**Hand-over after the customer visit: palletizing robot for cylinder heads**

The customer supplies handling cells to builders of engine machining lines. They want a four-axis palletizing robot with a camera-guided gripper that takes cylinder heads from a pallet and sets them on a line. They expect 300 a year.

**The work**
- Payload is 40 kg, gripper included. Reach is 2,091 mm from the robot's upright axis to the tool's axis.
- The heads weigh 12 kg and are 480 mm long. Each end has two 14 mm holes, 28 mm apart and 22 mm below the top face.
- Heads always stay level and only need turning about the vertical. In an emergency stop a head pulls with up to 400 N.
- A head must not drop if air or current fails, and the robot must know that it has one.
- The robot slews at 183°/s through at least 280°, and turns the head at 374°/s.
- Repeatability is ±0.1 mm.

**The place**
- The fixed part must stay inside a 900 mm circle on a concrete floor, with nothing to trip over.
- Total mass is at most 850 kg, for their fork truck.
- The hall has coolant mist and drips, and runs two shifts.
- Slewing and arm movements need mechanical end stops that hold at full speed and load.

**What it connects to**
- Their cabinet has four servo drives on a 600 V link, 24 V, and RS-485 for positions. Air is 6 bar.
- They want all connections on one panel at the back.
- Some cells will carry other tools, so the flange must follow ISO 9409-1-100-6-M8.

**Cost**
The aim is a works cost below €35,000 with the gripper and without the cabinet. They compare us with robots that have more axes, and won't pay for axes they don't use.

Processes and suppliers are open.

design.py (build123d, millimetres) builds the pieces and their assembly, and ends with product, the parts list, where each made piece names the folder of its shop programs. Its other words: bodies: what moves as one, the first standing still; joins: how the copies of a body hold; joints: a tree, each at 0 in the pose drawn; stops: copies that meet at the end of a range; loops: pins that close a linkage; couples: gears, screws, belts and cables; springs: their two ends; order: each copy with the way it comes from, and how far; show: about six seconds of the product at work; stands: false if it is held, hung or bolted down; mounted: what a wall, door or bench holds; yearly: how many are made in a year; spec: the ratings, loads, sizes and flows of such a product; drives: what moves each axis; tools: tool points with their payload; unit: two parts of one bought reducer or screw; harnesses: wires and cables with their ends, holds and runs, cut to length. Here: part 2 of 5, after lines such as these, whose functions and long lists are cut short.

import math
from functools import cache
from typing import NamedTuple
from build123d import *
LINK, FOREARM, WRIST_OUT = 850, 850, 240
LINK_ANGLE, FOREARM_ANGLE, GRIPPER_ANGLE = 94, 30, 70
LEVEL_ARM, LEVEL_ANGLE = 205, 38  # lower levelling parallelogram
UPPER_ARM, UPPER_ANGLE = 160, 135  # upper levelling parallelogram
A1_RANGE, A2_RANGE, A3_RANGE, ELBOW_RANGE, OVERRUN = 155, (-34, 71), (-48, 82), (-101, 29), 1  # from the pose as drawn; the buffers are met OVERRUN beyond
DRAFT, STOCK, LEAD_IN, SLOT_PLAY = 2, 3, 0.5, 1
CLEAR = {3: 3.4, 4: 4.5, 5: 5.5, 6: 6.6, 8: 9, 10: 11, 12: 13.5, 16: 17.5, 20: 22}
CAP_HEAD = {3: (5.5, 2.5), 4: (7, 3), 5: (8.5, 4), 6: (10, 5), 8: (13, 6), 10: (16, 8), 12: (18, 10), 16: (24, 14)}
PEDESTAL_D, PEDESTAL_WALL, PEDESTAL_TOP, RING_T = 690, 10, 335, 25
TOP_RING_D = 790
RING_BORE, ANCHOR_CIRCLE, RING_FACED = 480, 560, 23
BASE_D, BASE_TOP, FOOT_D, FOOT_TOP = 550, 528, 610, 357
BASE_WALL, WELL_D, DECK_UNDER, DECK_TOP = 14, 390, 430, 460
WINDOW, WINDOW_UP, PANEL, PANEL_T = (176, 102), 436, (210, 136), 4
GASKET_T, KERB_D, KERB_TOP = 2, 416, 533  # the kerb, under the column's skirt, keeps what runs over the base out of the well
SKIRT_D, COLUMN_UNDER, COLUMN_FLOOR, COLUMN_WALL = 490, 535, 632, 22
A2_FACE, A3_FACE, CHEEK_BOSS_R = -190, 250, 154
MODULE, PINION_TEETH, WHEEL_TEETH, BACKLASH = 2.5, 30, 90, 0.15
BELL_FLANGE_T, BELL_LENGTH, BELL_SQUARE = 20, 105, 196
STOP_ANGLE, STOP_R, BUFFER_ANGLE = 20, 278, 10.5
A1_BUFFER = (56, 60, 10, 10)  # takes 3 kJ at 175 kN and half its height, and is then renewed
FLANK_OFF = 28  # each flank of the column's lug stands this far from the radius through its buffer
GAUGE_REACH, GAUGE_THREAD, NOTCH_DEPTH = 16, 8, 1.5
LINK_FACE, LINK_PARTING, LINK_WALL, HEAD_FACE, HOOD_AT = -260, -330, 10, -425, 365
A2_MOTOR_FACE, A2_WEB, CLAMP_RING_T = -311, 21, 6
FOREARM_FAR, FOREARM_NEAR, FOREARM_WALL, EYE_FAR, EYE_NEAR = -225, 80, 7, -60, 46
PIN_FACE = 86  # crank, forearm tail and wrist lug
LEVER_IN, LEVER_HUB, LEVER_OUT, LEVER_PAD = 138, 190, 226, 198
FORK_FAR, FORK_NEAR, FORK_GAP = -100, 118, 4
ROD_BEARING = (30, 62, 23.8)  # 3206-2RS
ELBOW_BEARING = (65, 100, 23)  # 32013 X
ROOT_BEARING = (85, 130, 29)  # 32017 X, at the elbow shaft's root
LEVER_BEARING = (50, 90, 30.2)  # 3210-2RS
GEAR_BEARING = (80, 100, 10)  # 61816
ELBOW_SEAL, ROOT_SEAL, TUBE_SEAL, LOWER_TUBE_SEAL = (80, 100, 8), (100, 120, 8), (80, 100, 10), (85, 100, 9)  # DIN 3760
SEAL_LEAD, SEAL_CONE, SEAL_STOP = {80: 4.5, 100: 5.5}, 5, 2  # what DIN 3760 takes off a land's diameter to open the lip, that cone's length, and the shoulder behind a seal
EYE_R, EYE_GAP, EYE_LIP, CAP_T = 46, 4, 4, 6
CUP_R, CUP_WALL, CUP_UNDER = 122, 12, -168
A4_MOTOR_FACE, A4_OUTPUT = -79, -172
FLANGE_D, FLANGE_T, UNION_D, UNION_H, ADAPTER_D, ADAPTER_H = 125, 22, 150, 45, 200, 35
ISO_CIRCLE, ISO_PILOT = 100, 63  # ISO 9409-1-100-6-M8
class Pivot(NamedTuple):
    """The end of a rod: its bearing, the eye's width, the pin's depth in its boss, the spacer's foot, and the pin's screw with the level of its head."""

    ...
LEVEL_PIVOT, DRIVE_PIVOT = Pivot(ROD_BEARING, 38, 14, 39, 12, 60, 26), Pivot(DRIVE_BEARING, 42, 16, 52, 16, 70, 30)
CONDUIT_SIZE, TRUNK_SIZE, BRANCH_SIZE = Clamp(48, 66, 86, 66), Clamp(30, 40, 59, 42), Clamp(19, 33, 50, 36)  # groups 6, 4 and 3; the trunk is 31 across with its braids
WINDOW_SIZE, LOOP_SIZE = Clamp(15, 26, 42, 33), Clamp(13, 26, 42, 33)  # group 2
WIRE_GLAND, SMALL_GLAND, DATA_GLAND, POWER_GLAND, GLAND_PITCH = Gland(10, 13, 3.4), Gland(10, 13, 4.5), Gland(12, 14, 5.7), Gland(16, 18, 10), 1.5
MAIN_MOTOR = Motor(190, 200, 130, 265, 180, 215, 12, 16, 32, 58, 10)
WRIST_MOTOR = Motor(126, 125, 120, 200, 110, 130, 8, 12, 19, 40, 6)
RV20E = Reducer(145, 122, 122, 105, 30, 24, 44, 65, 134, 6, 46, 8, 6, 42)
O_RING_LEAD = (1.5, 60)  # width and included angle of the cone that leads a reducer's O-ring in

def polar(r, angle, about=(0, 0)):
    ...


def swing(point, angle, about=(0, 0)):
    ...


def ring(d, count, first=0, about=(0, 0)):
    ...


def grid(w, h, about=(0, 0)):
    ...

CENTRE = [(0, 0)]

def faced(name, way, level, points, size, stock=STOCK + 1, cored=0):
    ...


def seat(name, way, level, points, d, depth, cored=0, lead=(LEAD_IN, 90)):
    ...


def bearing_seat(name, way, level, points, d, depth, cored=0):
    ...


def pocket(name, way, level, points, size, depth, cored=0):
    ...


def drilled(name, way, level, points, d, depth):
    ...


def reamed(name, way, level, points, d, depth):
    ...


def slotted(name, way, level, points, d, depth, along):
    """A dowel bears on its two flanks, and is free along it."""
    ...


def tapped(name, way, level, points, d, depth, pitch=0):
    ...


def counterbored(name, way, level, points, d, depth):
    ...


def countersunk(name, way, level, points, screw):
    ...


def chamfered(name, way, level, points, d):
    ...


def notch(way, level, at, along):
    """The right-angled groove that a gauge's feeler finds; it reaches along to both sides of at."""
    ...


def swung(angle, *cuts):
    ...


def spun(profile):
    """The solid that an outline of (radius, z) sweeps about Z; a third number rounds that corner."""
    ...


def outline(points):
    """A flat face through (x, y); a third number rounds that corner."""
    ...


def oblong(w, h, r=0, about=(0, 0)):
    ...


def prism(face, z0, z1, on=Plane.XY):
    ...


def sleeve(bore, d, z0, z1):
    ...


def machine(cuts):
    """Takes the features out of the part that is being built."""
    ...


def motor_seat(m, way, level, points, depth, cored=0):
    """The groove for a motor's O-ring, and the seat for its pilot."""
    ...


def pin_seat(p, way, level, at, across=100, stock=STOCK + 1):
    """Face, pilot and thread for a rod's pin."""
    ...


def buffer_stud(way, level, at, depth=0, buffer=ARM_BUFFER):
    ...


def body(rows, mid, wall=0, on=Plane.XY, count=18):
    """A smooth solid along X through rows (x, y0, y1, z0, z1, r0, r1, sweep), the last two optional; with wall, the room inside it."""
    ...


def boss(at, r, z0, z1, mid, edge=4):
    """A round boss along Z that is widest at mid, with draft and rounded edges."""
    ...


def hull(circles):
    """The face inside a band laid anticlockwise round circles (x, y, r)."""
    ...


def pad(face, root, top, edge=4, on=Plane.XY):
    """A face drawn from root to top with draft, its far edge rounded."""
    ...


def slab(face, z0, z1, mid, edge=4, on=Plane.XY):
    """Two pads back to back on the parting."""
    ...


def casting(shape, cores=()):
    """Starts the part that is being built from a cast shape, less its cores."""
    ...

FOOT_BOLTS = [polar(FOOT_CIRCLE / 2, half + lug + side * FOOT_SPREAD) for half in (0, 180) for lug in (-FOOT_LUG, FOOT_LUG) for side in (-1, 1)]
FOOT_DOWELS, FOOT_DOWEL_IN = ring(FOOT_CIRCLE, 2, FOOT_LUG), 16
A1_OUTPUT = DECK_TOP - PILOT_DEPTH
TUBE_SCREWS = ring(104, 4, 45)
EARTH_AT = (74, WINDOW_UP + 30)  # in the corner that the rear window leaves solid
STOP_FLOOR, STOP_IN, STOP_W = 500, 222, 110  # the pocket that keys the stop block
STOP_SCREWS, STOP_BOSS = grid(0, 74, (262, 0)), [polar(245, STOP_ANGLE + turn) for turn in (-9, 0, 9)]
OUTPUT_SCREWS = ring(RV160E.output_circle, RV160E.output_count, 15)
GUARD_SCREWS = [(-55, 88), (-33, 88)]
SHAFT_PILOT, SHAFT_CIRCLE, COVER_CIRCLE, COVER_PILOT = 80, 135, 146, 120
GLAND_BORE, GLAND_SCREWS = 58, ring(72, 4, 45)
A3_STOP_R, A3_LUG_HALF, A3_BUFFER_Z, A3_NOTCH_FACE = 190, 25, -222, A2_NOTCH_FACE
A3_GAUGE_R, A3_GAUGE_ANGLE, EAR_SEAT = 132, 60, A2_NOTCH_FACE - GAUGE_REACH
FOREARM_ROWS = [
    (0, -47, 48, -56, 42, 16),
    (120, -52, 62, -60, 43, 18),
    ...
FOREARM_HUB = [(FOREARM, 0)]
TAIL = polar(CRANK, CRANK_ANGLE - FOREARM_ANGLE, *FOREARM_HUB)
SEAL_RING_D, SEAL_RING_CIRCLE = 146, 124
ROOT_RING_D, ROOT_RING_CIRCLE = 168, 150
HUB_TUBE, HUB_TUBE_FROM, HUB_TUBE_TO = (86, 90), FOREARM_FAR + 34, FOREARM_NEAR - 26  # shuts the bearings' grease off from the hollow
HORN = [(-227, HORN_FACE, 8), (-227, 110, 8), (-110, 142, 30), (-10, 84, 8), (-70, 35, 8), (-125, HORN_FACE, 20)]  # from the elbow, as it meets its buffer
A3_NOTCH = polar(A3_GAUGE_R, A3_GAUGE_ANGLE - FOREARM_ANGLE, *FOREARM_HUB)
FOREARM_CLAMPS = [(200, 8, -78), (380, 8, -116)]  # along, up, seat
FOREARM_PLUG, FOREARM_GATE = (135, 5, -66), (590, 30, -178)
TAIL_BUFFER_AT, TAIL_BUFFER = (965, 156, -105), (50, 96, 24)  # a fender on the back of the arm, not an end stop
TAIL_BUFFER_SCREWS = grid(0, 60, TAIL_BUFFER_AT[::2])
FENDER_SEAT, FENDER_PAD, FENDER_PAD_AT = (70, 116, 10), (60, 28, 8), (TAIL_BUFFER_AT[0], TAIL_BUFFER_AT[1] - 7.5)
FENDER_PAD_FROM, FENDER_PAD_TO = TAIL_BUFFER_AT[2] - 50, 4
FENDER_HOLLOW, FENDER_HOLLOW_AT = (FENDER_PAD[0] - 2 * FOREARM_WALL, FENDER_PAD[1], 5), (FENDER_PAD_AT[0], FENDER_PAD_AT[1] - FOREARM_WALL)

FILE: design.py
FENDER_HOLLOW_FROM, FENDER_HOLLOW_TO = TAIL_BUFFER_AT[2] + FENDER_SEAT[1] / 2 + FOREARM_WALL, FENDER_PAD_TO - FOREARM_WALL
FOREARM_CUTS = [
    faced("hub", "+Z", FOREARM_NEAR, FOREARM_HUB, 164, cored=70),
    bearing_seat("elbow bearing", "+Z", FOREARM_NEAR, FOREARM_HUB, *ELBOW_BEARING[1:], 76),
    pocket("hub tube", "+Z", FOREARM_NEAR - ELBOW_BEARING[2], FOREARM_HUB, HUB_TUBE[1] + 0.2, 16, 76),
    tapped("seal ring screws", "+Z", FOREARM_NEAR, ring(SEAL_RING_CIRCLE, 6, 0, *FOREARM_HUB), 5, 12),
    faced("room for the seal ring", "-Z", FOREARM_FAR - STOCK - 1, FOREARM_HUB, 180, FOREARM_FAR - A3_NOTCH_FACE - 2, 160),
    faced("hub", "-Z", FOREARM_FAR, FOREARM_HUB, 180, cored=116),
    bearing_seat("root bearing", "-Z", FOREARM_FAR, FOREARM_HUB, *ROOT_BEARING[1:], 110),
    pocket("room for its cage", "-Z", FOREARM_FAR + ROOT_BEARING[2], FOREARM_HUB, 118, HUB_TUBE_FROM - FOREARM_FAR - ROOT_BEARING[2], 76),
    pocket("hub tube", "-Z", HUB_TUBE_FROM, FOREARM_HUB, HUB_TUBE[1] + 0.2, 15, 76),
    tapped("seal ring screws", "-Z", FOREARM_FAR, ring(ROOT_RING_CIRCLE, 6, 0, *FOREARM_HUB), 5, 12),
    faced("notch face", "-Z", A3_NOTCH_FACE, [A3_NOTCH], 24),
    notch("-Z", A3_NOTCH_FACE, A3_NOTCH, polar(6, A3_GAUGE_ANGLE - FOREARM_ANGLE)),
    *[cut for way, eye in (("+Z", EYE_NEAR), ("-Z", EYE_FAR)) for cut in (faced("wrist eye", way, eye, CENTRE, 108), bearing_seat("wrist bearing", way, eye, CENTRE, *ROD_BEARING[1:], 44))],
    *pin_seat(DRIVE_PIVOT, "+Z", PIN_FACE, TAIL),
    *[faced("clamp seat", "-Z", z, [(x, y)], (40, 96, 10)) for x, y, z in FOREARM_CLAMPS],
    *[tapped("clamp screws", "-Z", z, grid(0, CONDUIT_SIZE.pitch, (x, y)), 6, 24) for x, y, z in FOREARM_CLAMPS],
    faced("gate pad", "-Z", FOREARM_GATE[2], [FOREARM_GATE[:2]], 46, FOREARM_GATE[2] - A3_NOTCH_FACE + STOCK + 2),
    faced("plug seat", "-Z", FOREARM_PLUG[2], [FOREARM_PLUG[:2]], 64),
    pocket("core hole", "-Z", FOREARM_PLUG[2], [FOREARM_PLUG[:2]], 46, 16, 36),
    faced("buffer seat", "+Y", TAIL_BUFFER_AT[1], [TAIL_BUFFER_AT[::2]], FENDER_SEAT, 6),
    tapped("buffer screws", "+Y", TAIL_BUFFER_AT[1], TAIL_BUFFER_SCREWS, 6, 20),
]


def horn(limit, root):
    """It grows from the far side, and meets a buffer at that end of the elbow's travel."""
    side = math.copysign(1, limit)
    edge = outline([(*swing((u, side * v), LINK_ANGLE - FOREARM_ANGLE - limit - side * OVERRUN, *FOREARM_HUB), r) for u, v, r in HORN]).outer_wire()
    return pad(Face(edge.offset_2d((root - A3_BUFFER_Z) * math.tan(math.radians(DRAFT)))), root, A3_NOTCH_FACE - 1, 2)


@cache
def forearm_shape():
    with BuildPart() as shape:
        add(body(FOREARM_ROWS, 0, count=30))
        add(boss((0, 0), 52, EYE_FAR - STOCK, EYE_NEAR + STOCK, 0))
        add(boss(*FOREARM_HUB, 84, FOREARM_FAR - STOCK, FOREARM_NEAR + STOCK, 0))
        add(boss(*FOREARM_HUB, 96, FOREARM_FAR - STOCK, 0, 0))
        add([horn(ELBOW_RANGE[0], -60), horn(ELBOW_RANGE[1], -150)])
        add(spun([(0, FOREARM_FAR - 2.5), (86, FOREARM_FAR - 2.5), (87, -260), (0, -260)]).moved(Pos(FOREARM, 0)), mode=Mode.SUBTRACT)
        add(boss(TAIL, 44, 10, PIN_FACE + STOCK, 10))
        for x, y, z in FOREARM_CLAMPS:
            add(pad(oblong(36, 90, 10, (x, y)), z + 30, z - STOCK, 2))
        add(slab(oblong(*FENDER_PAD, FENDER_PAD_AT), FENDER_PAD_FROM, FENDER_PAD_TO, 0, 1))
        add(boss(FOREARM_GATE[:2], 21, FOREARM_GATE[2] - STOCK, -150, -150, 2))
        add(boss(FOREARM_PLUG[:2], 31, FOREARM_PLUG[2] - STOCK, -40, -40, 2))
    return shape.part


@cache
def forearm_cores():
    with BuildPart() as core:
        add(body([(58, -49, 55, -58, 42, 17), *FOREARM_ROWS[1:6], (930, -90, 152, -207, 76, 26), (1000, -33, 152, -149, 76, 26), (1080, 2, 145, -74, 76, 24), (1166, 22, 116, -30, 72, 20)], 0, FOREARM_WALL, count=28))
        add(pad(hull([(*TAIL, 27), (*polar(40, 0, TAIL), 27)]), PIN_FACE, 18), mode=Mode.SUBTRACT)
        for r, z0, z1 in ((88, FOREARM_FAR - 10, FOREARM_FAR + 48), (72, FOREARM_NEAR - 38, FOREARM_NEAR + 10)):
            add(boss(*FOREARM_HUB, r, z0, z1, (z0 + z1) / 2), mode=Mode.SUBTRACT)
        add(spun([(0, -280), (60, -280), (62, FOREARM_FAR), (62, FOREARM_FAR + 26), (42, FOREARM_FAR + 32), (42, FOREARM_NEAR), (40, 130), (0, 130)]).moved(Pos(FOREARM, 0)))
        add(boss(FOREARM_PLUG[:2], 21, -110, -30, -30))
        add(slab(oblong(*FENDER_HOLLOW, FENDER_HOLLOW_AT), FENDER_HOLLOW_FROM, FENDER_HOLLOW_TO, FENDER_HOLLOW_TO - FENDER_HOLLOW[2], 3))
    return [core.part, boss((0, 0), 26, EYE_FAR - 35, EYE_NEAR + 35, 0)]


def make_forearm():
    with BuildPart() as arm:
        casting(forearm_shape(), forearm_cores())
        machine(FOREARM_CUTS)
    return arm.part


# ======== Rods: along each from its lower pin, the two edges, the two sides, corner radius
ROD_FACE = PIN_FACE + EYE_GAP
CAP_CIRCLE = 76
# Behind the elbow lever the drive rod is waisted, so that the upper rod's eye passes it until A3's buffers are spent
DRIVE_ROD_ROWS = [(s, y0, y1, 92, 126, 9) for s, y0, y1 in ((0, -42, 42), (90, -78, 52), (217, -112, 13), (330, -122, 0), (465, -114, 16), (590, -94, 35), (720, -66, 10), (LINK, -40, 39))]
LEVEL_ROD_ROWS = [(0, -42, 38, 255, 290, 6), (90, -94, 7, 254, 291, 7), (180, -118, -8, 252, 291, 8), (360, -130, -14, 246, 289, 10), (560, -116, -2, 239, 283, 10), (720, -80, 26, 234, 276, 9), (LINK, -40, 40, 232, 270, 6)]
# Near its lower eye the upper rod stands 3 mm clear of the wrist's cast rim at both ends of A3's travel
UPPER_ROD_ROWS = [(s, y0, y1, 96, 128, 9) for s, y0, y1 in ((0, -36, 34), (145, -2, 47), (300, -40, 47), (425, -44, 48), (550, -40, 47), (705, -23, 45), (FOREARM, -36, 42))]


class Rod(NamedTuple):
    """eyes: for each end, the level of the side toward its pin boss, and the way its cap looks. flute: depth of the channel in its outer side."""

    rows: list
    parting: float
    eyes: tuple
    flute: float
    pivot: Pivot = LEVEL_PIVOT


DRIVE_ROD = Rod(DRIVE_ROD_ROWS, 109, ((ROD_FACE, 1), (ROD_FACE, 1)), 7, DRIVE_PIVOT)
LEVEL_ROD = Rod(LEVEL_ROD_ROWS, 262.5, ((A3_FACE + EYE_GAP, 1), (LEVER_OUT + EYE_GAP, 1)), 7)
UPPER_ROD = Rod(UPPER_ROD_ROWS, 112, ((ROD_FACE, 1), (LEVER_IN - EYE_GAP, -1)), 0)


def rod_cuts(rod):
    cuts, width = [], rod.pivot.width
    for s, (level, side) in zip((0, rod.rows[-1][0]), rod.eyes):
        out, back, top, at = *(("+Z", "-Z")[::side]), level + side * width, [(s, 0)]
        cuts += [
            faced("eye", out, top, at, 2 * EYE_R + 4, 6),
            faced("back of the eye", back, level, at, 2 * EYE_R + 4),
            pocket("spacer way", "+Z", max(level, top), at, 54, width + 1),
            bearing_seat("bearing", out, top, at, rod.pivot.bearing[1], width - EYE_LIP, 54),
            tapped("cap screws", out, top, ring(CAP_CIRCLE, 4, 45, *at), 5, 12),
        ]
    return cuts


def rod_shape(rod):
    with BuildPart() as shape:
        add(body(rod.rows, rod.parting))
        if rod.flute:
            rows = [(s, y0 + 20, y1 - 20, z1 - rod.flute, rod.parting + 80, 6) for s, y0, y1, _, z1, _ in rod.rows[1:-1]]
            add(body(rows, rod.parting + 60), mode=Mode.SUBTRACT)
        for s, (level, side) in zip((0, rod.rows[-1][0]), rod.eyes):
            low, high = sorted((level, level + side * rod.pivot.width))
            add(boss((s, 0), EYE_R + 1, low - STOCK, high + STOCK, rod.parting, 3))
    return shape.part


def make_drive_rod():
    with BuildPart() as rod:
        casting(rod_shape(DRIVE_ROD))
        machine(rod_cuts(DRIVE_ROD))
    return rod.part


def make_levelling_rod():
    with BuildPart() as rod:
        casting(rod_shape(LEVEL_ROD))
        machine(rod_cuts(LEVEL_ROD))
    return rod.part


def make_upper_rod():
    with BuildPart() as rod:
        casting(rod_shape(UPPER_ROD))
        machine(rod_cuts(UPPER_ROD))
    return rod.part


# ======== Elbow lever
LEVER_FRONT, LEVER_REAR, LEVER_PARTING = polar(UPPER_ARM, UPPER_ANGLE), polar(LEVEL_ARM, LEVEL_ANGLE), 165
LEVER_CAP_D, LEVER_CAP_CIRCLE = 124, 107
ZERO_PLATE_SIZE, ZERO_PLATE_AT = (56, 76, 6), (10, 120)  # the angles measured at the four notches are stamped on it; left plain
ZERO_PLATE_SCREWS = [(u, v) for u in (-14, 14) for v in (-24, 0, 24)]
LEVER_CUTS = [
    faced("hub", "+Z", LEVER_HUB, CENTRE, LEVER_CAP_D + 8),
    pocket("spacer way", "+Z", LEVER_HUB, CENTRE, 80, LEVER_HUB - LEVER_IN + 1, 66),
    bearing_seat("bearing", "+Z", LEVER_HUB, CENTRE, LEVER_BEARING[1], LEVER_HUB - LEVER_IN - EYE_LIP, 80),
    tapped("cap screws", "+Z", LEVER_HUB, ring(LEVER_CAP_CIRCLE, 6), 5, 12),
    faced("zeroing plate seat", "+Z", LEVER_PAD, [ZERO_PLATE_AT], (70, 90, 10)),
    tapped("zeroing plate screws", "+Z", LEVER_PAD, [(ZERO_PLATE_AT[0] + u, ZERO_PLATE_AT[1] + v) for u, v in ZERO_PLATE_SCREWS], 8, 14),
    *pin_seat(LEVEL_PIVOT, "+Z", LEVER_OUT, LEVER_REAR),
    faced("back of the hub", "-Z", LEVER_IN, CENTRE, LEVER_CAP_D + 12, cored=70),
    *pin_seat(LEVEL_PIVOT, "-Z", LEVER_IN, LEVER_FRONT, 132),
]


@cache
def elbow_lever_shape():
    with BuildPart() as shape:
        add(slab(hull([(0, 0, 56), (*LEVER_REAR, 40), (*LEVER_FRONT, 58)]), LEVER_IN + 6, LEVER_HUB - 2, LEVER_PARTING, 8))
        add(boss((0, 0), 66, LEVER_IN - STOCK, LEVER_HUB + STOCK, LEVER_PARTING))
        add(boss(LEVER_FRONT, 64, LEVER_IN - STOCK, 208, LEVER_PARTING, 8))
        add(boss(LEVER_FRONT, 46, 180, 212, 212, 6), mode=Mode.SUBTRACT)
        add(boss(LEVER_FRONT, 13, 170, 192, 170, 3))
        add(boss(LEVER_REAR, EYE_R, LEVER_IN + 2, LEVER_OUT + STOCK, LEVER_PARTING))
        add(pad(oblong(64, 84, 8, ZERO_PLATE_AT), 180, LEVER_PAD + STOCK, 2))
    return shape.part


def elbow_lever_cores():
    """The hub's bore and two pockets in the back."""
    foot = LEVER_IN - 35
    return [boss((0, 0), 37, foot, LEVER_HUB + 30, LEVER_PARTING), boss(LEVER_REAR, 31, foot, 183, LEVER_PARTING, 6), slab(hull([(-8, 116, 32), (82, 122, 26)]), foot, 173, LEVER_PARTING, 6)]


def make_elbow_lever():
    with BuildPart() as lever:
        casting(elbow_lever_shape(), elbow_lever_cores())
        machine(LEVER_CUTS)
    return lever.part


# ======== Wrist body, about A4 at the height of the wrist pivot
FORK = [(WRIST_OUT, 0)]
WRIST_LUG = polar(UPPER_ARM, UPPER_ANGLE, *FORK)
WRIST_RIM = Plane((0, 0, 84), z_dir=(-0.3, -0.7, 1))
WRIST_PIN_D, WRIST_BUSH_CIRCLE = 40, 55
A4_SEAT = A4_OUTPUT + RV20E.flange_to
A4_CASE_SCREWS = ring(RV20E.case_circle, 12)
A4_MOTOR_SCREWS = ring(WRIST_MOTOR.circle, 4, 45)
WRIST_PAD, WRIST_CLAMP, LOOP_CLAMP = -126, (95, -30), (-62, -30)
A4_PLUG, A4_PLUG_SEAT = (0, -96), -112
A4_GAUGE, A4_GAUGE_SEAT = (0, A4_OUTPUT - 9), FLANGE_D / 2 + GAUGE_REACH + 2  # in a tab beside the flange, 2 further off than the others, so that the reducer passes the tab; it finds its notch with the gripper along the arm
STAY_AT = (26, -100)
STAY_SCREWS = grid(24, 0, STAY_AT)
WRIST_CUTS = [
    pocket("flange room", "-Z", A4_OUTPUT - FLANGE_T, CENTRE, RV20E.flange_d + 2, FLANGE_T + RV20E.flange_to, 110),  # from under the gauge's tab
    seat("reducer pilot", "-Z", A4_SEAT, CENTRE, RV20E.back_d, 23, 110, O_RING_LEAD),
    tapped("reducer screws", "-Z", A4_SEAT, A4_CASE_SCREWS, 6, 14),
    faced("motor seat", "+Z", A4_MOTOR_FACE, CENTRE, 166, cored=70),
    *motor_seat(WRIST_MOTOR, "+Z", A4_MOTOR_FACE, CENTRE, 7, 70),
    tapped("motor screws", "+Z", A4_MOTOR_FACE, A4_MOTOR_SCREWS, 8, 16),
    faced("near cheek", "+X", FORK_NEAR, FORK, 80),
    seat("wrist pin", "+X", FORK_NEAR, FORK, WRIST_PIN_D, FORK_NEAR - EYE_NEAR, 20),
    *pin_seat(LEVEL_PIVOT, "+X", PIN_FACE, WRIST_LUG, 100, 14),
    faced("gauge seat", "+X", A4_GAUGE_SEAT, [A4_GAUGE], 18),
    tapped("gauge", "+X", A4_GAUGE_SEAT, [A4_GAUGE], 8, 13),
    faced("far cheek", "-X", FORK_FAR, FORK, 80),
    seat("wrist bush", "-X", FORK_FAR, FORK, WRIST_PIN_D, EYE_FAR - FORK_FAR, 20),
    tapped("bush screws", "-X", FORK_FAR, ring(WRIST_BUSH_CIRCLE, 4, 45, *FORK), 6, 16),
    faced("clamp and stay seat", "-X", WRIST_PAD, [(17, -52)], (204, 140, 10)),
    tapped("clamp screws", "-X", WRIST_PAD, grid(0, BRANCH_SIZE.pitch, WRIST_CLAMP) + grid(0, LOOP_SIZE.pitch, LOOP_CLAMP), 6, 19),
    tapped("stay screws", "-X", WRIST_PAD, STAY_SCREWS, 6, 14),
    faced("plug seat", "-Y", A4_PLUG_SEAT, [A4_PLUG], 30, 10),
    tapped("grease plug", "-Y", A4_PLUG_SEAT, [A4_PLUG], 10, 14),
    drilled("grease way", "-Y", A4_PLUG_SEAT, [A4_PLUG], 8, 78),
]


@cache
def wrist_body_shape():
    with BuildPart() as shape:
        add(spun([(0, CUP_UNDER), (82, CUP_UNDER), (86, -150, 4), (96, -146, 4), (100, -128, 4), (113, -120, 6), (CUP_R, -70, 60), (CUP_R, 135), (0, 135)]))
        split(bisect_by=WRIST_RIM, keep=Keep.BOTTOM)
        add(slab(hull([(20, -66, 50), (WRIST_OUT, -8, 54), (20, 10, 50)]), FORK_FAR + 2, FORK_NEAR - 2, 0, 10, Plane.YZ))
        add(pad(hull([(60, 30, 30), (WRIST_OUT - 10, 10, 44), (*WRIST_LUG, EYE_R + 2)]), 10, PIN_FACE + 2, 5, Plane.YZ))
        add(Plane.YZ * boss(*FORK, 40, FORK_FAR - STOCK, FORK_NEAR + STOCK, 0, 2))
        add(pad(oblong(196, 130, 12, (17, -52)), -70, WRIST_PAD - STOCK, 3, Plane.YZ))
        add(pad(hull([(*A4_GAUGE, 12), (0, -152, 14)]), A4_GAUGE_SEAT - 13, A4_GAUGE_SEAT + 2, 1, Plane.YZ))
    return shape.part


@cache
def wrist_body_cores():
    """The motor's trough, the reducer's room, the fork and the window."""
    r, floor = CUP_R - CUP_WALL, A4_MOTOR_FACE + STOCK
    with BuildPart() as core:
        add(spun([(0, -210), (70, -210), (70, A4_SEAT - STOCK), (58, A4_SEAT - STOCK), (58, -104), (38, -102), (38, floor), (r - 2, floor, 10), (r, 200), (0, 200)]))
        add(prism(outline([(165, -130), (330, -130), (330, 200), (40, 200), (40, -70), (165, -62, 12)]), EYE_FAR - FORK_GAP, EYE_NEAR + FORK_GAP, Plane.YZ))
        add(slab(hull([(50, -50, 22), (180, -30, 20), (180, 14, 20), (50, 22, 22)]), FORK_FAR + 16, FORK_NEAR - 16, 0, 8, Plane.YZ))
        add(Plane.YZ * boss(*FORK, 19, FORK_FAR - 30, FORK_NEAR + 30, 0))
        add(pad(hull([(92, -30, 18), (126, 20, 22)]), 80, FORK_NEAR + 30, 0, Plane.YZ))
    return [core.part]


def make_wrist_body():
    with BuildPart() as wrist:
        casting(wrist_body_shape(), wrist_body_cores())
        machine(WRIST_CUTS)
    return wrist.part


# ======== Turned pieces
class Turned(NamedTuple):
    """Outside and bore, each as (radius, z) from the lower end to the upper, and the holes that follow. A third number is the fillet at a shoulder."""

    outside: list
    bore: list = []
    cuts: list = []


def steps(z0, *lengths, edge=LEAD_IN, bore=False):
    """Diameters along Z from z0, each (diameter, up to z), with a chamfer on every edge that stands proud."""
    into, points = 1 if bore else -1, []
    for k, (d, z1) in enumerate(lengths):
        proud = [not 0 <= n < len(lengths) or (lengths[n][0] - d) * into > 2 * edge for n in (k - 1, k + 1)]
        points += [(d / 2 + into * edge, z0), (d / 2, z0 + edge)] if proud[0] else [(d / 2, z0)]
        points += [(d / 2, z1 - edge), (d / 2 + into * edge, z1)] if proud[1] else [(d / 2, z1)]
        z0 = z1
    return points


def turned(piece):
    low, high = piece.outside[0][1], piece.outside[-1][1]
    with BuildPart() as part:
        with BuildSketch(Plane.XZ):
            add(outline([*piece.outside, *(piece.bore or [(0, low), (0, high)])[::-1]]))
        revolve(axis=Axis.Z)
        machine(piece.cuts)
    return part.part


def sunk_holes(way, level, points, screw, through):
    return [drilled("screw holes", way, level, points, CLEAR[screw], through + 1), countersunk("screw heads", way, level, points, screw)]


def cap_holes(way, level, points, screw, through, sunk):
    return [drilled("screw holes", way, level, points, CLEAR[screw], through + 1), counterbored("screw heads", way, level, points, CAP_HEAD[screw][0] + 1.5, sunk)]


FIT = 0.02  # off the shaft, at pilots and sliding seats
PRESS, DOWEL_PRESS = 0.04, 0.01  # on the outside of bushes, and of ISO 2338 m6 pins
ROD_BEARING_AT, PIN_HEAD_T, RING_SHOULDER = EYE_GAP + EYE_LIP, 4, 9  # from the pin boss; what clamps an inner ring is that much over its bore


def rod_pin(p):
    bore, top = p.bearing[0], ROD_BEARING_AT + p.bearing[2]
    return Turned(steps(1 - p.depth, (bore, top), (bore + RING_SHOULDER, top + PIN_HEAD_T)), steps(1 - p.depth, (CLEAR[p.screw], p.screw_at), (CAP_HEAD[p.screw][0] + 1, top + PIN_HEAD_T), bore=True))


def pin_spacer(p):
    top = (p.bearing[0] + RING_SHOULDER, ROD_BEARING_AT)
    return Turned(steps(0, *[(p.foot, ROD_BEARING_AT - 1)] * (p.foot > top[0]), top), steps(0, (p.bearing[0] + 0.1, ROD_BEARING_AT), bore=True))


def rod_cap(p):
    low, face = ROD_BEARING_AT + p.bearing[2], EYE_GAP + p.width
    roof = max(face, low + PIN_HEAD_T + 1)
    return Turned(steps(low, (p.bearing[1] - 0.1, face), (2 * EYE_R, face + CAP_T), edge=1), [(27, low), (27, roof), (0, roof), (0, face + CAP_T)], sunk_holes("+Z", face + CAP_T, ring(CAP_CIRCLE, 4, 45), 5, CAP_T))


def seal_ring(d, circle, seal):
    top = SEAL_STOP + seal[2]
    return Turned(steps(0, (d, top), edge=1), steps(0, (seal[1] - 4, SEAL_STOP), (seal[1], top), bore=True), sunk_holes("+Z", top, ring(circle, 6), 5, top))


def seal_cone(seal, end, way):
    """The lead-in of a seal's land, from its end; the land runs on that way along Z."""
    return [((seal[0] - SEAL_LEAD[seal[0]]) / 2, end), (seal[0] / 2, end + way * SEAL_CONE)][::way]


# The washer stands 1 clear of the shaft's end, and clamps lever bearing, spacer and near cone against the setting ring on its shoulder.
# That ring is ground to each elbow's measured length for 0.02 to 0.05 of end play cold, which the warm hub turns into a light preload.
LEVER_BEARING_AT = LEVER_IN + EYE_LIP
LEVER_BEARING_TOP = LEVER_BEARING_AT + LEVER_BEARING[2]
SHAFT_FLANGE_T, SHAFT_END, WASHER_T, SETTING_T, SETTING_D = 12, LEVER_BEARING_TOP - 1, 7, 6, 76
SETTING_AT = FOREARM_NEAR - ELBOW_BEARING[2] - SETTING_T
ROOT_LAND, SPACER_LAND = LINK_FACE + 2 * SHAFT_FLANGE_T, FOREARM_NEAR + 10  # where the seals' hardened and ground lands end
WASHER_SCREWS, GREASE_HOLE, SPACER_D, COLLAR_D = ring(33, 3), SETTING_AT - 5, 62, 108
# A3's peak bends the root with 91 MPa as drawn and 184 MPa at the end of the elbow's travel.
ELBOW_SHAFT = Turned([*steps(LINK_FACE - 12, (SHAFT_PILOT - FIT, LINK_FACE), (162, LINK_FACE + SHAFT_FLANGE_T), edge=1), (COLLAR_D / 2, LINK_FACE + SHAFT_FLANGE_T, 3),
                      *steps(LINK_FACE, (COLLAR_D, ROOT_LAND), edge=1)[2:], (ROOT_SEAL[0] / 2, ROOT_LAND), *seal_cone(ROOT_SEAL, FOREARM_FAR, -1),
                      (ROOT_BEARING[0] / 2, FOREARM_FAR, 1.5), (ROOT_BEARING[0] / 2, FOREARM_FAR + 30), (41, FOREARM_FAR + 34), (SETTING_D / 2, SETTING_AT), (ELBOW_BEARING[0] / 2, SETTING_AT, 1),
                      *steps(SETTING_AT, (ELBOW_BEARING[0], FOREARM_NEAR - 1), (LEVER_BEARING[0], SHAFT_END), edge=1)[2:]], [],
                     [drilled("screw holes", "-Z", LINK_FACE, ring(SHAFT_CIRCLE, 8), CLEAR[12], SHAFT_FLANGE_T + 1), tapped("washer screws", "+Z", SHAFT_END, WASHER_SCREWS, 8, 20),
                      tapped("grease nipple", "+Z", SHAFT_END, CENTRE, 12, 12), drilled("grease way", "+Z", SHAFT_END, CENTRE, 10, SHAFT_END - GREASE_HOLE + 2),
                      drilled("grease hole", "+X", SETTING_D / 2 + 1, [(0, GREASE_HOLE)], 4, SETTING_D / 2)])
SEAL_RING, ROOT_SEAL_RING = seal_ring(SEAL_RING_D, SEAL_RING_CIRCLE, ELBOW_SEAL), seal_ring(ROOT_RING_D, ROOT_RING_CIRCLE, ROOT_SEAL)
ELBOW_SPACER = Turned([*seal_cone(ELBOW_SEAL, FOREARM_NEAR, 1), *steps(FOREARM_NEAR, (ELBOW_SEAL[0], SPACER_LAND))[2:], (SPACER_D / 2, SPACER_LAND, 2), *steps(SPACER_LAND, (SPACER_D, LEVER_BEARING_AT))[2:]],
                      steps(FOREARM_NEAR, (LEVER_BEARING[0] + 0.1, LEVER_BEARING_AT), bore=True))
ELBOW_WASHER = Turned(steps(0, (61, WASHER_T)), steps(0, (17, WASHER_T), bore=True), [drilled("screw holes", "+Z", WASHER_T, WASHER_SCREWS, CLEAR[8], WASHER_T + 1)])
CLAMP_RING = Turned(steps(0, (178, CLAMP_RING_T)), steps(0, (124, CLAMP_RING_T), bore=True), [drilled("screw holes", "+Z", CLAMP_RING_T, OUTPUT_SCREWS, CLEAR[12], CLAMP_RING_T + 1)])
LEVER_CAP = Turned(steps(LEVER_BEARING_TOP, (LEVER_BEARING[1] - 0.1, LEVER_HUB), (LEVER_CAP_D, LEVER_HUB + CAP_T), edge=1),
                   [(40, LEVER_BEARING_TOP), (40, LEVER_HUB), (0, LEVER_HUB), (0, LEVER_HUB + CAP_T)], sunk_holes("+Z", LEVER_HUB + CAP_T, ring(LEVER_CAP_CIRCLE, 6), 5, CAP_T))

# The bush is screwed to the far cheek and alone places the pivot. The shaft's head stands clear of the near cheek, so the draw screw clamps only
# bush, inner rings and spacer. The spacer is ground to each forearm's measured length between the outer rings' shoulders, within 0.01.
WRIST_PIN_END, WRIST_HEAD_D, WRIST_HEAD_T = FORK_FAR + 8, 72, 7
WRIST_HEAD_GAP = 1
WRIST_SHAFT = Turned(steps(WRIST_PIN_END, (ROD_BEARING[0], EYE_NEAR), (WRIST_PIN_D - FIT, FORK_NEAR + WRIST_HEAD_GAP), (WRIST_HEAD_D, FORK_NEAR + WRIST_HEAD_T)), [],
                     [tapped("draw screw", "-Z", WRIST_PIN_END, CENTRE, 12, 26), tapped("puller thread", "+Z", FORK_NEAR + WRIST_HEAD_T, CENTRE, 8, 15)])
WRIST_BUSH = Turned(steps(FORK_FAR - WRIST_HEAD_T, (WRIST_HEAD_D, FORK_FAR), (WRIST_PIN_D - FIT, EYE_FAR)),
                    steps(FORK_FAR - WRIST_HEAD_T, (CLEAR[12], WRIST_PIN_END - 1), (ROD_BEARING[0] + FIT, EYE_FAR), bore=True),
                    sunk_holes("-Z", FORK_FAR - WRIST_HEAD_T, ring(WRIST_BUSH_CIRCLE, 4, 45), 6, WRIST_HEAD_T))
WRIST_SPACER = Turned(steps(EYE_FAR + ROD_BEARING[2], (39, EYE_NEAR - ROD_BEARING[2])), steps(EYE_FAR + ROD_BEARING[2], (ROD_BEARING[0] + 0.1, EYE_NEAR - ROD_BEARING[2]), bore=True))

GEAR_FOOT = A1_OUTPUT + 62  # the centre gear's lower bearing stands on the tube's shoulder
TUBE_BORE, TUBE_FLANGE_T, TUBE_TOP = 70, 6, COLUMN_FLOOR - 4
TUBE_FOOT, LINER_T = DECK_UNDER - TUBE_FLANGE_T, 6
CABLE_TUBE = Turned([*steps(TUBE_FOOT, (118, DECK_UNDER), (LOWER_TUBE_SEAL[0] - FIT, GEAR_FOOT), (GEAR_BEARING[0] - FIT, TUBE_TOP - 8))[:-1], (75.5 / 2, TUBE_TOP)],  # the cone of DIN 3760 opens the upper seal
                    steps(TUBE_FOOT, (TUBE_BORE, TUBE_TOP), bore=True), [drilled("screw holes", "-Z", TUBE_FOOT, TUBE_SCREWS, CLEAR[6], TUBE_FLANGE_T + 1)])

TUBE_LINER = Turned(steps(-20, (TUBE_BORE + 2 * PRESS, 0), (79, LINER_T)), [(33.5, -20), (32, -17), (32, -2), (33, 2), (34.5, 4.5), (37, LINER_T)])  # a bell mouth at each end of the tube

FLANGE_SCREWS, ISO_SCREWS, ISO_DOWEL = ring(RV20E.output_circle, RV20E.output_count, 30), ring(ISO_CIRCLE, 6, 30), ring(ISO_CIRCLE, 1)
FLANGE_SUNK, A4_DRAIN, A4_DRAIN_SEAT = 15, (0, -9), 4 - FLANGE_D / 2
TOOL_FLANGE = Turned(steps(-FLANGE_T, (FLANGE_D, 3)), [], [
    seat("reducer pilot", "+Z", 3, CENTRE, RV20E.output_d, 3), drilled("grease way", "+Z", 0, CENTRE, 10, 11), seat("centring bore", "-Z", -FLANGE_T, CENTRE, ISO_PILOT, 6),
    *cap_holes("-Z", 6 - FLANGE_T, FLANGE_SCREWS, 8, FLANGE_T - 6, FLANGE_SUNK - 6), tapped("tool screws", "-Z", -FLANGE_T, ISO_SCREWS, 8, 15), reamed("dowel", "-Z", -FLANGE_T, ISO_DOWEL, 8, 10),
    faced("drain seat", "-X", A4_DRAIN_SEAT, [A4_DRAIN], 16), tapped("grease drain", "-X", A4_DRAIN_SEAT, [A4_DRAIN], 10, 11), drilled("grease way", "-X", A4_DRAIN_SEAT, [A4_DRAIN], 6.8, 55),
    notch("-Y", -FLANGE_D / 2, (0, A4_GAUGE[1] - A4_OUTPUT), (0, 6))])
ADAPTER_SCREWS, ADAPTER_RIM, ADAPTER_SUNK = ring(178, 6), 8, 17
ADAPTER_PILOT, ADAPTER_DOWEL = 125, ring(178, 1, 90)  # each pilot centres, and its dowel clocks it in a radial slot
GRIPPER_ADAPTER = Turned([*steps(-5, (ADAPTER_PILOT - FIT, 0), (ADAPTER_D, ADAPTER_RIM)), (81, ADAPTER_RIM), (UNION_D / 2 - 3, ADAPTER_H), (ISO_PILOT / 2 - FIT, ADAPTER_H), (ISO_PILOT / 2 - FIT, ADAPTER_H + 3.5), (ISO_PILOT / 2 - 0.5, ADAPTER_H + 4)],
                         steps(-5, (80, 22), (56, ADAPTER_H + 4), bore=True),
                         [*cap_holes("-Z", -5, ISO_SCREWS, 8, ADAPTER_H + 5, ADAPTER_SUNK + 5), drilled("rim screws", "-Z", 0, ADAPTER_SCREWS, CLEAR[8], ADAPTER_RIM + 1),
                          reamed("dowel to the top plate", "+Z", ADAPTER_RIM, ADAPTER_DOWEL, 8, ADAPTER_RIM + 1), slotted("dowel of the union", "+Z", ADAPTER_H, ISO_DOWEL, 8, 10, "X")])
SETTING_RING = Turned(steps(0, (SETTING_D, SETTING_T)), steps(0, (ELBOW_BEARING[0] + 0.1, SETTING_T), edge=1, bore=True))


def make_rod_pin():
    return turned(rod_pin(LEVEL_PIVOT))


def make_pin_spacer():
    return turned(pin_spacer(LEVEL_PIVOT))


def make_rod_cap():
    return turned(rod_cap(LEVEL_PIVOT))


def make_drive_pin():
    return turned(rod_pin(DRIVE_PIVOT))


def make_drive_spacer():
    return turned(pin_spacer(DRIVE_PIVOT))


def make_drive_cap():
    return turned(rod_cap(DRIVE_PIVOT))


def make_setting_ring():
    return turned(SETTING_RING)


def make_root_seal_ring():
    return turned(ROOT_SEAL_RING)


def make_hub_tube():
    with BuildPart() as tube:
        add(spun(sleeve(*HUB_TUBE, HUB_TUBE_FROM, HUB_TUBE_TO)))
    return tube.part


def make_clamp_ring():
    return turned(CLAMP_RING)


def make_tube_liner():
    return turned(TUBE_LINER)


def make_elbow_shaft():
    return turned(ELBOW_SHAFT)


def make_seal_ring():
    return turned(SEAL_RING)


def make_elbow_spacer():
    return turned(ELBOW_SPACER)


def make_elbow_washer():
    return turned(ELBOW_WASHER)


def make_lever_cap():
    return turned(LEVER_CAP)


def make_wrist_shaft():
    return turned(WRIST_SHAFT)


def make_wrist_bush():
    return turned(WRIST_BUSH)


def make_wrist_spacer():
    return turned(WRIST_SPACER)


def make_cable_tube():
    return turned(CABLE_TUBE)


def make_tool_flange():
    return turned(TOOL_FLANGE)


def make_gripper_adapter():
    return turned(GRIPPER_ADAPTER)


COVER_T = 8
HEAD_COVER = Turned(steps(-4, (COVER_PILOT - 0.3, 0), (166, COVER_T), edge=1), steps(-4, (GLAND_BORE, COVER_T), bore=True),
                    [*sunk_holes("+Z", COVER_T, ring(COVER_CIRCLE, 4, 45), 6, COVER_T), tapped("gland screws", "+Z", COVER_T, GLAND_SCREWS, 5, 14)])


def make_head_cover():
    return turned(HEAD_COVER)


# ---- A1 pinion, along the motor's shaft from its flange
PINION_FROM, TEETH_FROM, TEETH_TO = 8, 43, 71
KEYWAY = 19.3  # DIN 6885, from the axis
PINION = Turned(steps(PINION_FROM, (56, TEETH_FROM), (MODULE * (PINION_TEETH + 2), TEETH_TO)), steps(PINION_FROM, (MAIN_MOTOR.shaft, MAIN_MOTOR.shaft_length + 1), (44, TEETH_TO), bore=True))
PINION_WASHER = Turned(steps(0, (42, 4)), steps(0, (CLEAR[10], 4), bore=True))


def gear_face(teeth):
    """Involute teeth of 20 degrees, one of them on +X."""
    pitch = MODULE * teeth / 2
    base, root, tip = pitch * math.cos(math.radians(20)), pitch - 1.25 * MODULE, pitch + MODULE
    involute = lambda r: math.degrees(math.tan(math.acos(min(base / r, 1))) - math.acos(min(base / r, 1)))
    half = lambda r: 90 / teeth - math.degrees(BACKLASH / 2 / pitch) + involute(pitch) - involute(r)
    start, edges = max(base, root + 0.4), []
    for k in range(teeth):
        at = lambda r, side, turn=360 * k / teeth: polar(r, turn + side * half(r))
        for side in (-1, 1):
            edges += [Edge.make_line(at(root, side), at(start, side)), Edge.make_three_point_arc(at(start, side), at(pitch, side), at(tip, side))]
        edges += [Edge.make_three_point_arc(at(tip, -1), at(tip, 0), at(tip, 1)), Edge.make_line(at(root, 1), at(root, -1, 360 * (k + 1) / teeth))]
    return Face(Wire(edges))


def make_pinion():
    with BuildPart() as pinion:
        add(spun(sleeve(0, 60, 0, TEETH_FROM + 1)))
        add(prism(gear_face(PINION_TEETH), TEETH_FROM, TEETH_TO + 1))
        add(turned(PINION), mode=Mode.INTERSECT)
        add(prism(oblong(KEYWAY, MAIN_MOTOR.key, 0, (KEYWAY / 2, 0)), 0, TEETH_TO), mode=Mode.SUBTRACT)
    return pinion.part


def make_pinion_washer():
    return turned(PINION_WASHER)


# ======== Plates and blocks
class Plate(NamedTuple):
    """An outline of (x, y, corner radius), or a diameter; its thickness along Z; what is cut through it, as (size, centres); and the machined features."""

    edge: object
    thickness: float
    openings: list = []
    cuts: list = []


def corners(x0, y0, x1, y1, r=0):
    return [(x0, y0, r), (x1, y0, r), (x1, y1, r), (x0, y1, r)]


def blank(piece):
    with BuildSketch() as sketch:
        if isinstance(piece.edge, list):
            add(outline(piece.edge))
        else:
            Circle(piece.edge / 2)
        for size, centres in piece.openings:
            with Locations(*centres):
                if isinstance(size, tuple):
                    RectangleRounded(*size, mode=Mode.SUBTRACT)
                else:
                    Circle(size / 2, mode=Mode.SUBTRACT)
    return sketch.face()


def plate(piece):
    face = blank(piece)
    with BuildPart() as part:
        extrude(face, piece.thickness, dir=(0, 0, 1))
        machine(piece.cuts)
    return part.part


# ---- Pedestal: a rolled shell, MAG welded between two rings
SHELL_H, ANCHORS = PEDESTAL_TOP - RING_T - RING_FACED, ring(ANCHOR_CIRCLE, 8)
FLOOR_RING = Plate(PEDESTAL_D, RING_T, [(RING_BORE, CENTRE)], [drilled("M20 anchors", "+Z", RING_T, ANCHORS, CLEAR[20], RING_T + 1)])
# The robot's seat is faced after welding. The anchors are drilled and set through the holes above them, and retightened through two hand holes
TOP_RING = Plate(TOP_RING_D, RING_T, [(RING_BORE, CENTRE), (36, ANCHORS)], [
    faced("robot's seat", "+Z", RING_FACED, CENTRE, 734, RING_T - RING_FACED, RING_BORE), tapped("foot bolts", "+Z", RING_FACED, FOOT_BOLTS, 16, RING_FACED + 4),
    reamed("dowels", "+Z", RING_FACED, FOOT_DOWELS, 12, FOOT_DOWEL_IN), chamfered("dowels", "+Z", RING_FACED, FOOT_DOWELS, 12)])
SHELL_R, SEAM_ANGLE = (PEDESTAL_D - PEDESTAL_WALL) / 2, 130
HAND_HOLES, HAND_HOLE, HATCH, HATCH_T = (SEAM_ANGLE - 60, SEAM_ANGLE + 60), (32, 170, 15), (40, 210), 3  # angle, height, corner
HATCH_SCREWS = grid(36, 150)  # angle, height
SHELL_CUTS = [cut for at in HAND_HOLES for angle, up in HATCH_SCREWS for cut in swung(at + angle, tapped("hatch screws", "+X", PEDESTAL_D / 2, [(0, SHELL_H / 2 + up)], 6, PEDESTAL_WALL + 3))]


def make_floor_ring():
    return plate(FLOOR_RING)


def make_top_ring():
    return plate(TOP_RING)


def make_pedestal_shell():
    angle, height, corner = HAND_HOLE
    opening = Solid.make_loft([Plane.YZ.offset(r) * oblong(2 * r * math.tan(math.radians(angle / 2)), height, corner, (0, SHELL_H / 2)).outer_wire() for r in (SHELL_R - 30, SHELL_R + 10)], True)
    with BuildPart() as shell:
        with BuildSketch():
            Circle(PEDESTAL_D / 2)
            Circle(PEDESTAL_D / 2 - PEDESTAL_WALL, mode=Mode.SUBTRACT)
        extrude(amount=SHELL_H)
        add([opening.rotate(Axis.Z, at) for at in HAND_HOLES], mode=Mode.SUBTRACT)
        machine(SHELL_CUTS)
    return shell.part


def make_hatch():
    with BuildPart() as hatch:
        with BuildSketch(Plane.XZ.rotated((0, 0, -HATCH[0] / 2))):
            with Locations((PEDESTAL_D / 2 + HATCH_T / 2, 0)):
                Rectangle(HATCH_T, HATCH[1])
        revolve(axis=Axis.Z, revolution_arc=HATCH[0])
        machine([cut for angle, up in HATCH_SCREWS for cut in swung(angle, drilled("screw holes", "+X", PEDESTAL_D / 2 + HATCH_T + 1, [(0, up)], CLEAR[6], HATCH_T + 2))])
    return hatch.part


# ---- Panels of the base
PANEL_EDGE = corners(-PANEL[0] / 2, -PANEL[1] / 2, PANEL[0] / 2, PANEL[1] / 2, 8)
PANEL_HOLES = (CLEAR[6], grid(PANEL[0] - 20, PANEL[1] - 20))
EARTH_HOLE = (20, [(EARTH_AT[0], WINDOW_UP - EARTH_AT[1])])  # the stud's first nut stands in it, on the base
MOTOR_SOCKET_AT, MOTOR_SOCKET, MOTOR_SOCKET_SCREWS = (0, 20), (112, 36, 3), grid(130, 32, (0, 20))  # size 24 B
SMALL_SOCKETS = {"data": (20, (-62, -26)), "tool": (16, (-28, -26)), "camera": (16, (2, -26)), "air": (16, (32, -26))}
SOCKET_THREAD = 16
BOARD, BOARD_T, STANDOFF = (140, 80), 1.6, (4.2, 10)
BOARD_HOLES = [(u, v) for u in (-65, 0, 65) for v in (-35, 35)]
SOCKET_ROW, SOCKET_PITCH, DATA_SOCKET_AT = 24, 26.5, 46.5  # on the board
RESOLVER_SOCKETS = [SOCKET_PITCH * axis - 80 for axis in (1, 2, 3, 4)]
# Each panel is the lid of a sealed box, round the resolver board and round the motor socket's terminals
BOARD_BOX_SIZE, TERMINAL_BOX_SIZE, BOX_WALLS, BOX_DEPTH, BOX_FLOOR = (168, 94), (168, 50), (11, 5), 54, 6
DATA_GLANDS, LEAD_GLANDS = [(x, -SOCKET_ROW) for x in (*RESOLVER_SOCKETS, DATA_SOCKET_AT)], [(62, -10), (-40, -36)]
POWER_GLANDS, EARTH_GLAND = [(25 * (k - 1.5), 0) for k in range(4)], [(-60, 0)]


def box_room(size):
    return (size[0] - 2 * BOX_WALLS[0], size[1] - 2 * BOX_WALLS[1], 8)


def box_screws(size, at=(0, 0)):
    return grid(size[0] - BOX_WALLS[0], size[1] - 22, at)


def sealed_box(size, *glands):
    return Plate(corners(-size[0] / 2, -size[1] / 2, size[0] / 2, size[1] / 2, 11), BOX_DEPTH, [], [
        pocket("room", "+Z", BOX_DEPTH, CENTRE, box_room(size), BOX_DEPTH - BOX_FLOOR), tapped("lid screws", "+Z", BOX_DEPTH, box_screws(size), 4, 12),
        *[tapped("glands", "-Z", 0, points, gland.thread, BOX_FLOOR + 3, GLAND_PITCH) for gland, points in glands]])


def lid_holes(points):
    return sunk_holes("+Z", PANEL_T, points, 4, PANEL_T)


BOARD_BOX = sealed_box(BOARD_BOX_SIZE, (DATA_GLAND, DATA_GLANDS), (SMALL_GLAND, LEAD_GLANDS))
TERMINAL_BOX = sealed_box(TERMINAL_BOX_SIZE, (POWER_GLAND, POWER_GLANDS), (SMALL_GLAND, EARTH_GLAND))
FRONT_LID_SCREWS, REAR_LID_SCREWS = box_screws(BOARD_BOX_SIZE), box_screws(TERMINAL_BOX_SIZE, MOTOR_SOCKET_AT)
FRONT_GASKET = Plate(PANEL_EDGE, GASKET_T, [PANEL_HOLES, (CLEAR[4], FRONT_LID_SCREWS), (box_room(BOARD_BOX_SIZE), CENTRE)])
REAR_GASKET = Plate(PANEL_EDGE, GASKET_T, [PANEL_HOLES, (CLEAR[4], REAR_LID_SCREWS), (box_room(TERMINAL_BOX_SIZE), [MOTOR_SOCKET_AT]), ((130, 32, 8), [(-16, -26)]), EARTH_HOLE])
CONNECTOR_PLATE = Plate(PANEL_EDGE, PANEL_T, [PANEL_HOLES, (MOTOR_SOCKET, [MOTOR_SOCKET_AT]), *[(d + 0.4, [at]) for d, at in SMALL_SOCKETS.values()], EARTH_HOLE],
                        [tapped("socket screws", "+Z", PANEL_T, MOTOR_SOCKET_SCREWS, 4, PANEL_T + 2), *lid_holes(REAR_LID_SCREWS)])
BOARD_COVER = Plate(PANEL_EDGE, PANEL_T, [PANEL_HOLES], [drilled("standoffs", "+Z", PANEL_T, BOARD_HOLES, STANDOFF[0], PANEL_T + 1), *lid_holes(FRONT_LID_SCREWS)])


def make_connector_plate():
    return plate(CONNECTOR_PLATE)


def make_board_cover():
    return plate(BOARD_COVER)


def make_board_box():
    return plate(BOARD_BOX)


def make_terminal_box():
    return plate(TERMINAL_BOX)


def make_front_gasket():
    return plate(FRONT_GASKET)


def make_rear_gasket():
    return plate(REAR_GASKET)


def make_resolver_board():
    return plate(Plate(corners(-BOARD[0] / 2, -BOARD[1] / 2, BOARD[0] / 2, BOARD[1] / 2), BOARD_T, [(3.2, BOARD_HOLES)]))


# ---- A1 stop and the elbow's zeroing plate
STOP_OUT, STOP_H, STOP_SUNK, BUFFER_UP = 306, 91, 17, 62  # from A1, and from the pocket's floor
POST_OFF = A1_BUFFER[1] - FLANK_OFF
STOP_POST = [(*swing((x, -side * POST_OFF), side * BUFFER_ANGLE), 2) for x, side in ((250, -1), (STOP_OUT - 1, -1), (STOP_OUT - 1, 1), (250, 1))]
STOP_BLOCK = Plate(corners(STOP_IN, -STOP_W / 2, STOP_OUT, STOP_W / 2, 11), BASE_TOP - STOP_FLOOR, [], cap_holes("+Z", BASE_TOP - STOP_FLOOR, STOP_SCREWS, 16, BASE_TOP - STOP_FLOOR, STOP_SUNK))
STOP_STUDS = [cut for way, side in (("+Y", 1), ("-Y", -1)) for cut in swung(side * BUFFER_ANGLE, buffer_stud(way, -side * POST_OFF, (STOP_R, BUFFER_UP), A1_BUFFER[3] + 1, A1_BUFFER))]
ZERO_PLATE = Plate(corners(-ZERO_PLATE_SIZE[0] / 2, -ZERO_PLATE_SIZE[1] / 2, ZERO_PLATE_SIZE[0] / 2, ZERO_PLATE_SIZE[1] / 2, 5), ZERO_PLATE_SIZE[2], [(CLEAR[8], ZERO_PLATE_SCREWS)])


def make_stop_block():
    with BuildPart() as block:
        extrude(outline(STOP_BLOCK.edge), STOP_BLOCK.thickness, dir=(0, 0, 1))
        extrude(outline(STOP_POST), STOP_H, dir=(0, 0, 1))
        machine(STOP_BLOCK.cuts + STOP_STUDS)
    return block.part


def make_zeroing_plate():
    return plate(ZERO_PLATE)


# ======== Bent pieces
class Bent(NamedTuple):
    """A flat blank and its right-angle bends, each along Y at an x of the flat; the stretch round x = 0 stays flat."""

    flat: Plate
    bends: list
    radius: float
    k: float

    @property
    def allowance(self):
        return math.pi / 2 * (self.radius + self.k * self.flat.thickness)


def folded(piece):
    face, t, half = blank(piece.flat), piece.flat.thickness, piece.allowance / 2
    strip = lambda x0, x1: (face & outline(corners(min(x0, x1), -500, max(x0, x1), 500))).face()
    ends = [next((x - side * half for x in piece.bends if x * side > 0), side * 999) for side in (-1, 1)]
    with BuildPart() as part:
        extrude(strip(*ends), t, dir=(0, 0, 1))
        for x in piece.bends:
            side = math.copysign(1, x)
            root, across = x - side * half, strip(x - half, x + half).bounding_box()
            hinge = Axis((root, 0, t + piece.radius), (0, -side, 0))
            revolve(Plane.YZ.offset(root) * outline(corners(across.min.Y, 0, across.max.Y, t)), hinge, 90)
            add(prism(strip(x + side * half, side * 999), 0, t).moved(Pos(-2 * side * half, 0)).rotate(hinge, 90))
    return part.part


def angle_bracket(foot, rise, width, t, foot_holes, leg_holes, leg=()):
    """The foot reaches foot[0] behind the origin; the leg's outer face stands foot[1] ahead of it. Holes are (diameter, centres); on the leg and its outline, x is the height."""
    allowance = math.pi / 2 * 1.38 * t
    shift = foot[1] - 4 * t + allowance
    holes = [foot_holes, (leg_holes[0], [(x + shift, y) for x, y in leg_holes[1]])]
    edge = corners(-foot[0], -width / 2, rise + shift, width / 2, 4)
    if leg:
        edge[1:3] = [(x + shift, y, r) for x, y, r in leg]
    return Bent(Plate(edge, t, holes), [foot[1] - 2 * t + allowance / 2], t, 0.38)


GUARD_T, GUARD_R, GUARD_END, GUARD_BAND = 6, 48, 360, (-200, -112)  # from the bell's flange; under A3


def guard_blank():
    allowance = math.pi / 2 * (GUARD_R + GUARD_T / 2)
    root = BELL_SQUARE / 2 - GUARD_R
    flat = lambda along: root + allowance + GUARD_END - GUARD_T - GUARD_R - along
    leg = [(flat(245), GUARD_BAND[0], 40), (flat(122), -146, 12), (flat(71), -66, 8), (flat(71), -20, 8), (flat(105), -20, 8), (flat(105), -84, 12), (flat(175), -100, 40), (flat(245), GUARD_BAND[1], 40)]
    holes = [(side * flat(along), up) for up, along in GUARD_SCREWS for side in (-1, 1)]
    return Bent(Plate(leg + [(-x, y, r) for x, y, r in leg[::-1]], GUARD_T, [(CLEAR[8], holes)]), [side * (root + allowance / 2) for side in (-1, 1)], GUARD_R, 0.5)


MOTOR_GUARD = guard_blank()
BRACKET_T, HANGER_DROP, GUIDE_RISE, GUIDE_LEG, SWITCH_UP, SWITCH_LEG = 4, 58, 105, 20, 60, 20
TRUNK_DIP, RISER_UP, RISER_LEAN, RISER_LEG = 35, 205, 38, 46
HANGER = angle_bracket((14, TRUNK_SIZE.height / 2 + BRACKET_T), HANGER_DROP + 28, 44, BRACKET_T, (CLEAR[6], grid(0, 24)), (CLEAR[6], ring(TRUNK_SIZE.pitch, 2, TRUNK_DIP, (HANGER_DROP, 0))))  # ends above the foot
CABLE_GUIDE = angle_bracket((12, GUIDE_LEG), GUIDE_RISE + 32, 54, BRACKET_T, (CLEAR[6], grid(0, 36)), (CLEAR[6], grid(BRANCH_SIZE.pitch, 0, (GUIDE_RISE, 0))))
CONDUIT_BRACKET = angle_bracket((12, RISER_LEG), RISER_UP + 38, 82, BRACKET_T, (CLEAR[6], grid(0, 36)), (CLEAR[6], ring(CONDUIT_SIZE.pitch, 2, 90 + RISER_LEAN, (RISER_UP, 0))))
SWITCH_BRACKET = angle_bracket((10, SWITCH_LEG), SWITCH_UP + 12, 48, BRACKET_T, (CLEAR[6], grid(0, 30)), (CLEAR[5], grid(0, 26, (SWITCH_UP, 0))))


def make_motor_guard():
    return folded(MOTOR_GUARD)


def make_harness_hanger():
    return folded(HANGER)


def make_cable_guide():
    return folded(CABLE_GUIDE)


def make_conduit_bracket():
    return folded(CONDUIT_BRACKET)


def make_switch_bracket():
    return folded(SWITCH_BRACKET)


# ======== Gripper: X along it, z = 0 on its top plate. A pair of cylinders pushes each crosshead to its stop, and a toggle link swings the jaw down.
# The link ends 1 past its dead centre, so each jaw shuts to one place and stays there without air or current
# Two sprung cones on each jaw enter holes of 14 in the ends of a 12 kg head, 480 long, 22 under its top: they centre it 16 clear of the lens, and
# carry it by form against the 400 N of a full stop. They close 3.3 further than the holes allow, and press with 900 N a jaw when new;
# with 0.15 of wear at the link and a head 1.6 short, 690 N are left.
TOP_T, FRAME_FLOOR, BOTTOM_T = 10, -132, 6
WALL_IN, WALL_T, WALL_HALF = 120, 15, 128
POSTS, POST_D, POST_CAP_H = grid(320, 280), 25, 58
GUIDE_Y, GUIDE_Z, GUIDE_D, GUIDE_END = 62, -105, 20, 276
CYLINDER_Y, CYLINDER_Z, CYLINDER_LENGTH, CYLINDER_SCREWS = 95, -68, 116, grid(38, 38)  # ISO 21287, bore 40
CYLINDER_PAIR = grid(2 * CYLINDER_Y, 0, (0, CYLINDER_Z))
CROSSHEAD_AT, CROSSHEAD_T, BUSH_D = 140, 42, 32
BLOCK_FROM, BLOCK_TO, BLOCK_IN, BLOCK_T = 260, 350, 31, 46
JAW_PIVOT, JAW_W, JAW_LEVER, JAW_LEVER_ANGLE = (290, GUIDE_Z), 60, 28, 100
JAW_PIN = polar(JAW_LEVER, JAW_LEVER_ANGLE)
STROKE, JAW_LINK, JAW_LINK_T, LINK_PIN_D, AXLE_D = 64, 32, 12, 10, 16
LINK_SLOPE = math.degrees(math.asin((JAW_PIN[1] - swing(JAW_PIN, -90)[1]) / JAW_LINK - 1))  # it stands upright when the jaw has turned 90
NOSE_PIN = polar(-JAW_LINK, LINK_SLOPE, swing(JAW_PIN, 0, JAW_PIVOT))
PAD_AT, PAD_R, PAD_FACE = (118, -46), 48, -2
PAD_INSERTS, CONE_D, CONE_H, CONE_OUT, STEM_D, CONE_PLAY = grid(0, 28, (26, JAW_W / 2)), 18, 10, 2, 8, 0.08
CONE_LAND, CONE_TRAVEL, JAW_FLOOR = 8, 4, 16
SPRING_WIRE, SPRING_D, SPRING_COILS, SPRING_FREE, SPRING_FITTED = 2.8, 17.5, 3, 25.5, 22  # 66 N/mm, 230 N as fitted
SPRING_SEAT, STEM_END, STEM_WASHER = CONE_LAND + SPRING_FITTED, JAW_FLOOR - PAD_AT[1] - PAD_FACE, (5.3, 15, 1.2)  # under the pad's face
BLOCK_TOP, BLOCK_SUNK = -56, 58
BRIDGE_AT, BRIDGE_SIZE, BRIDGE_PITCH = 317, (40, 96, 10), (20, 80)  # takes the toggle's 4.7 kN off the pusher
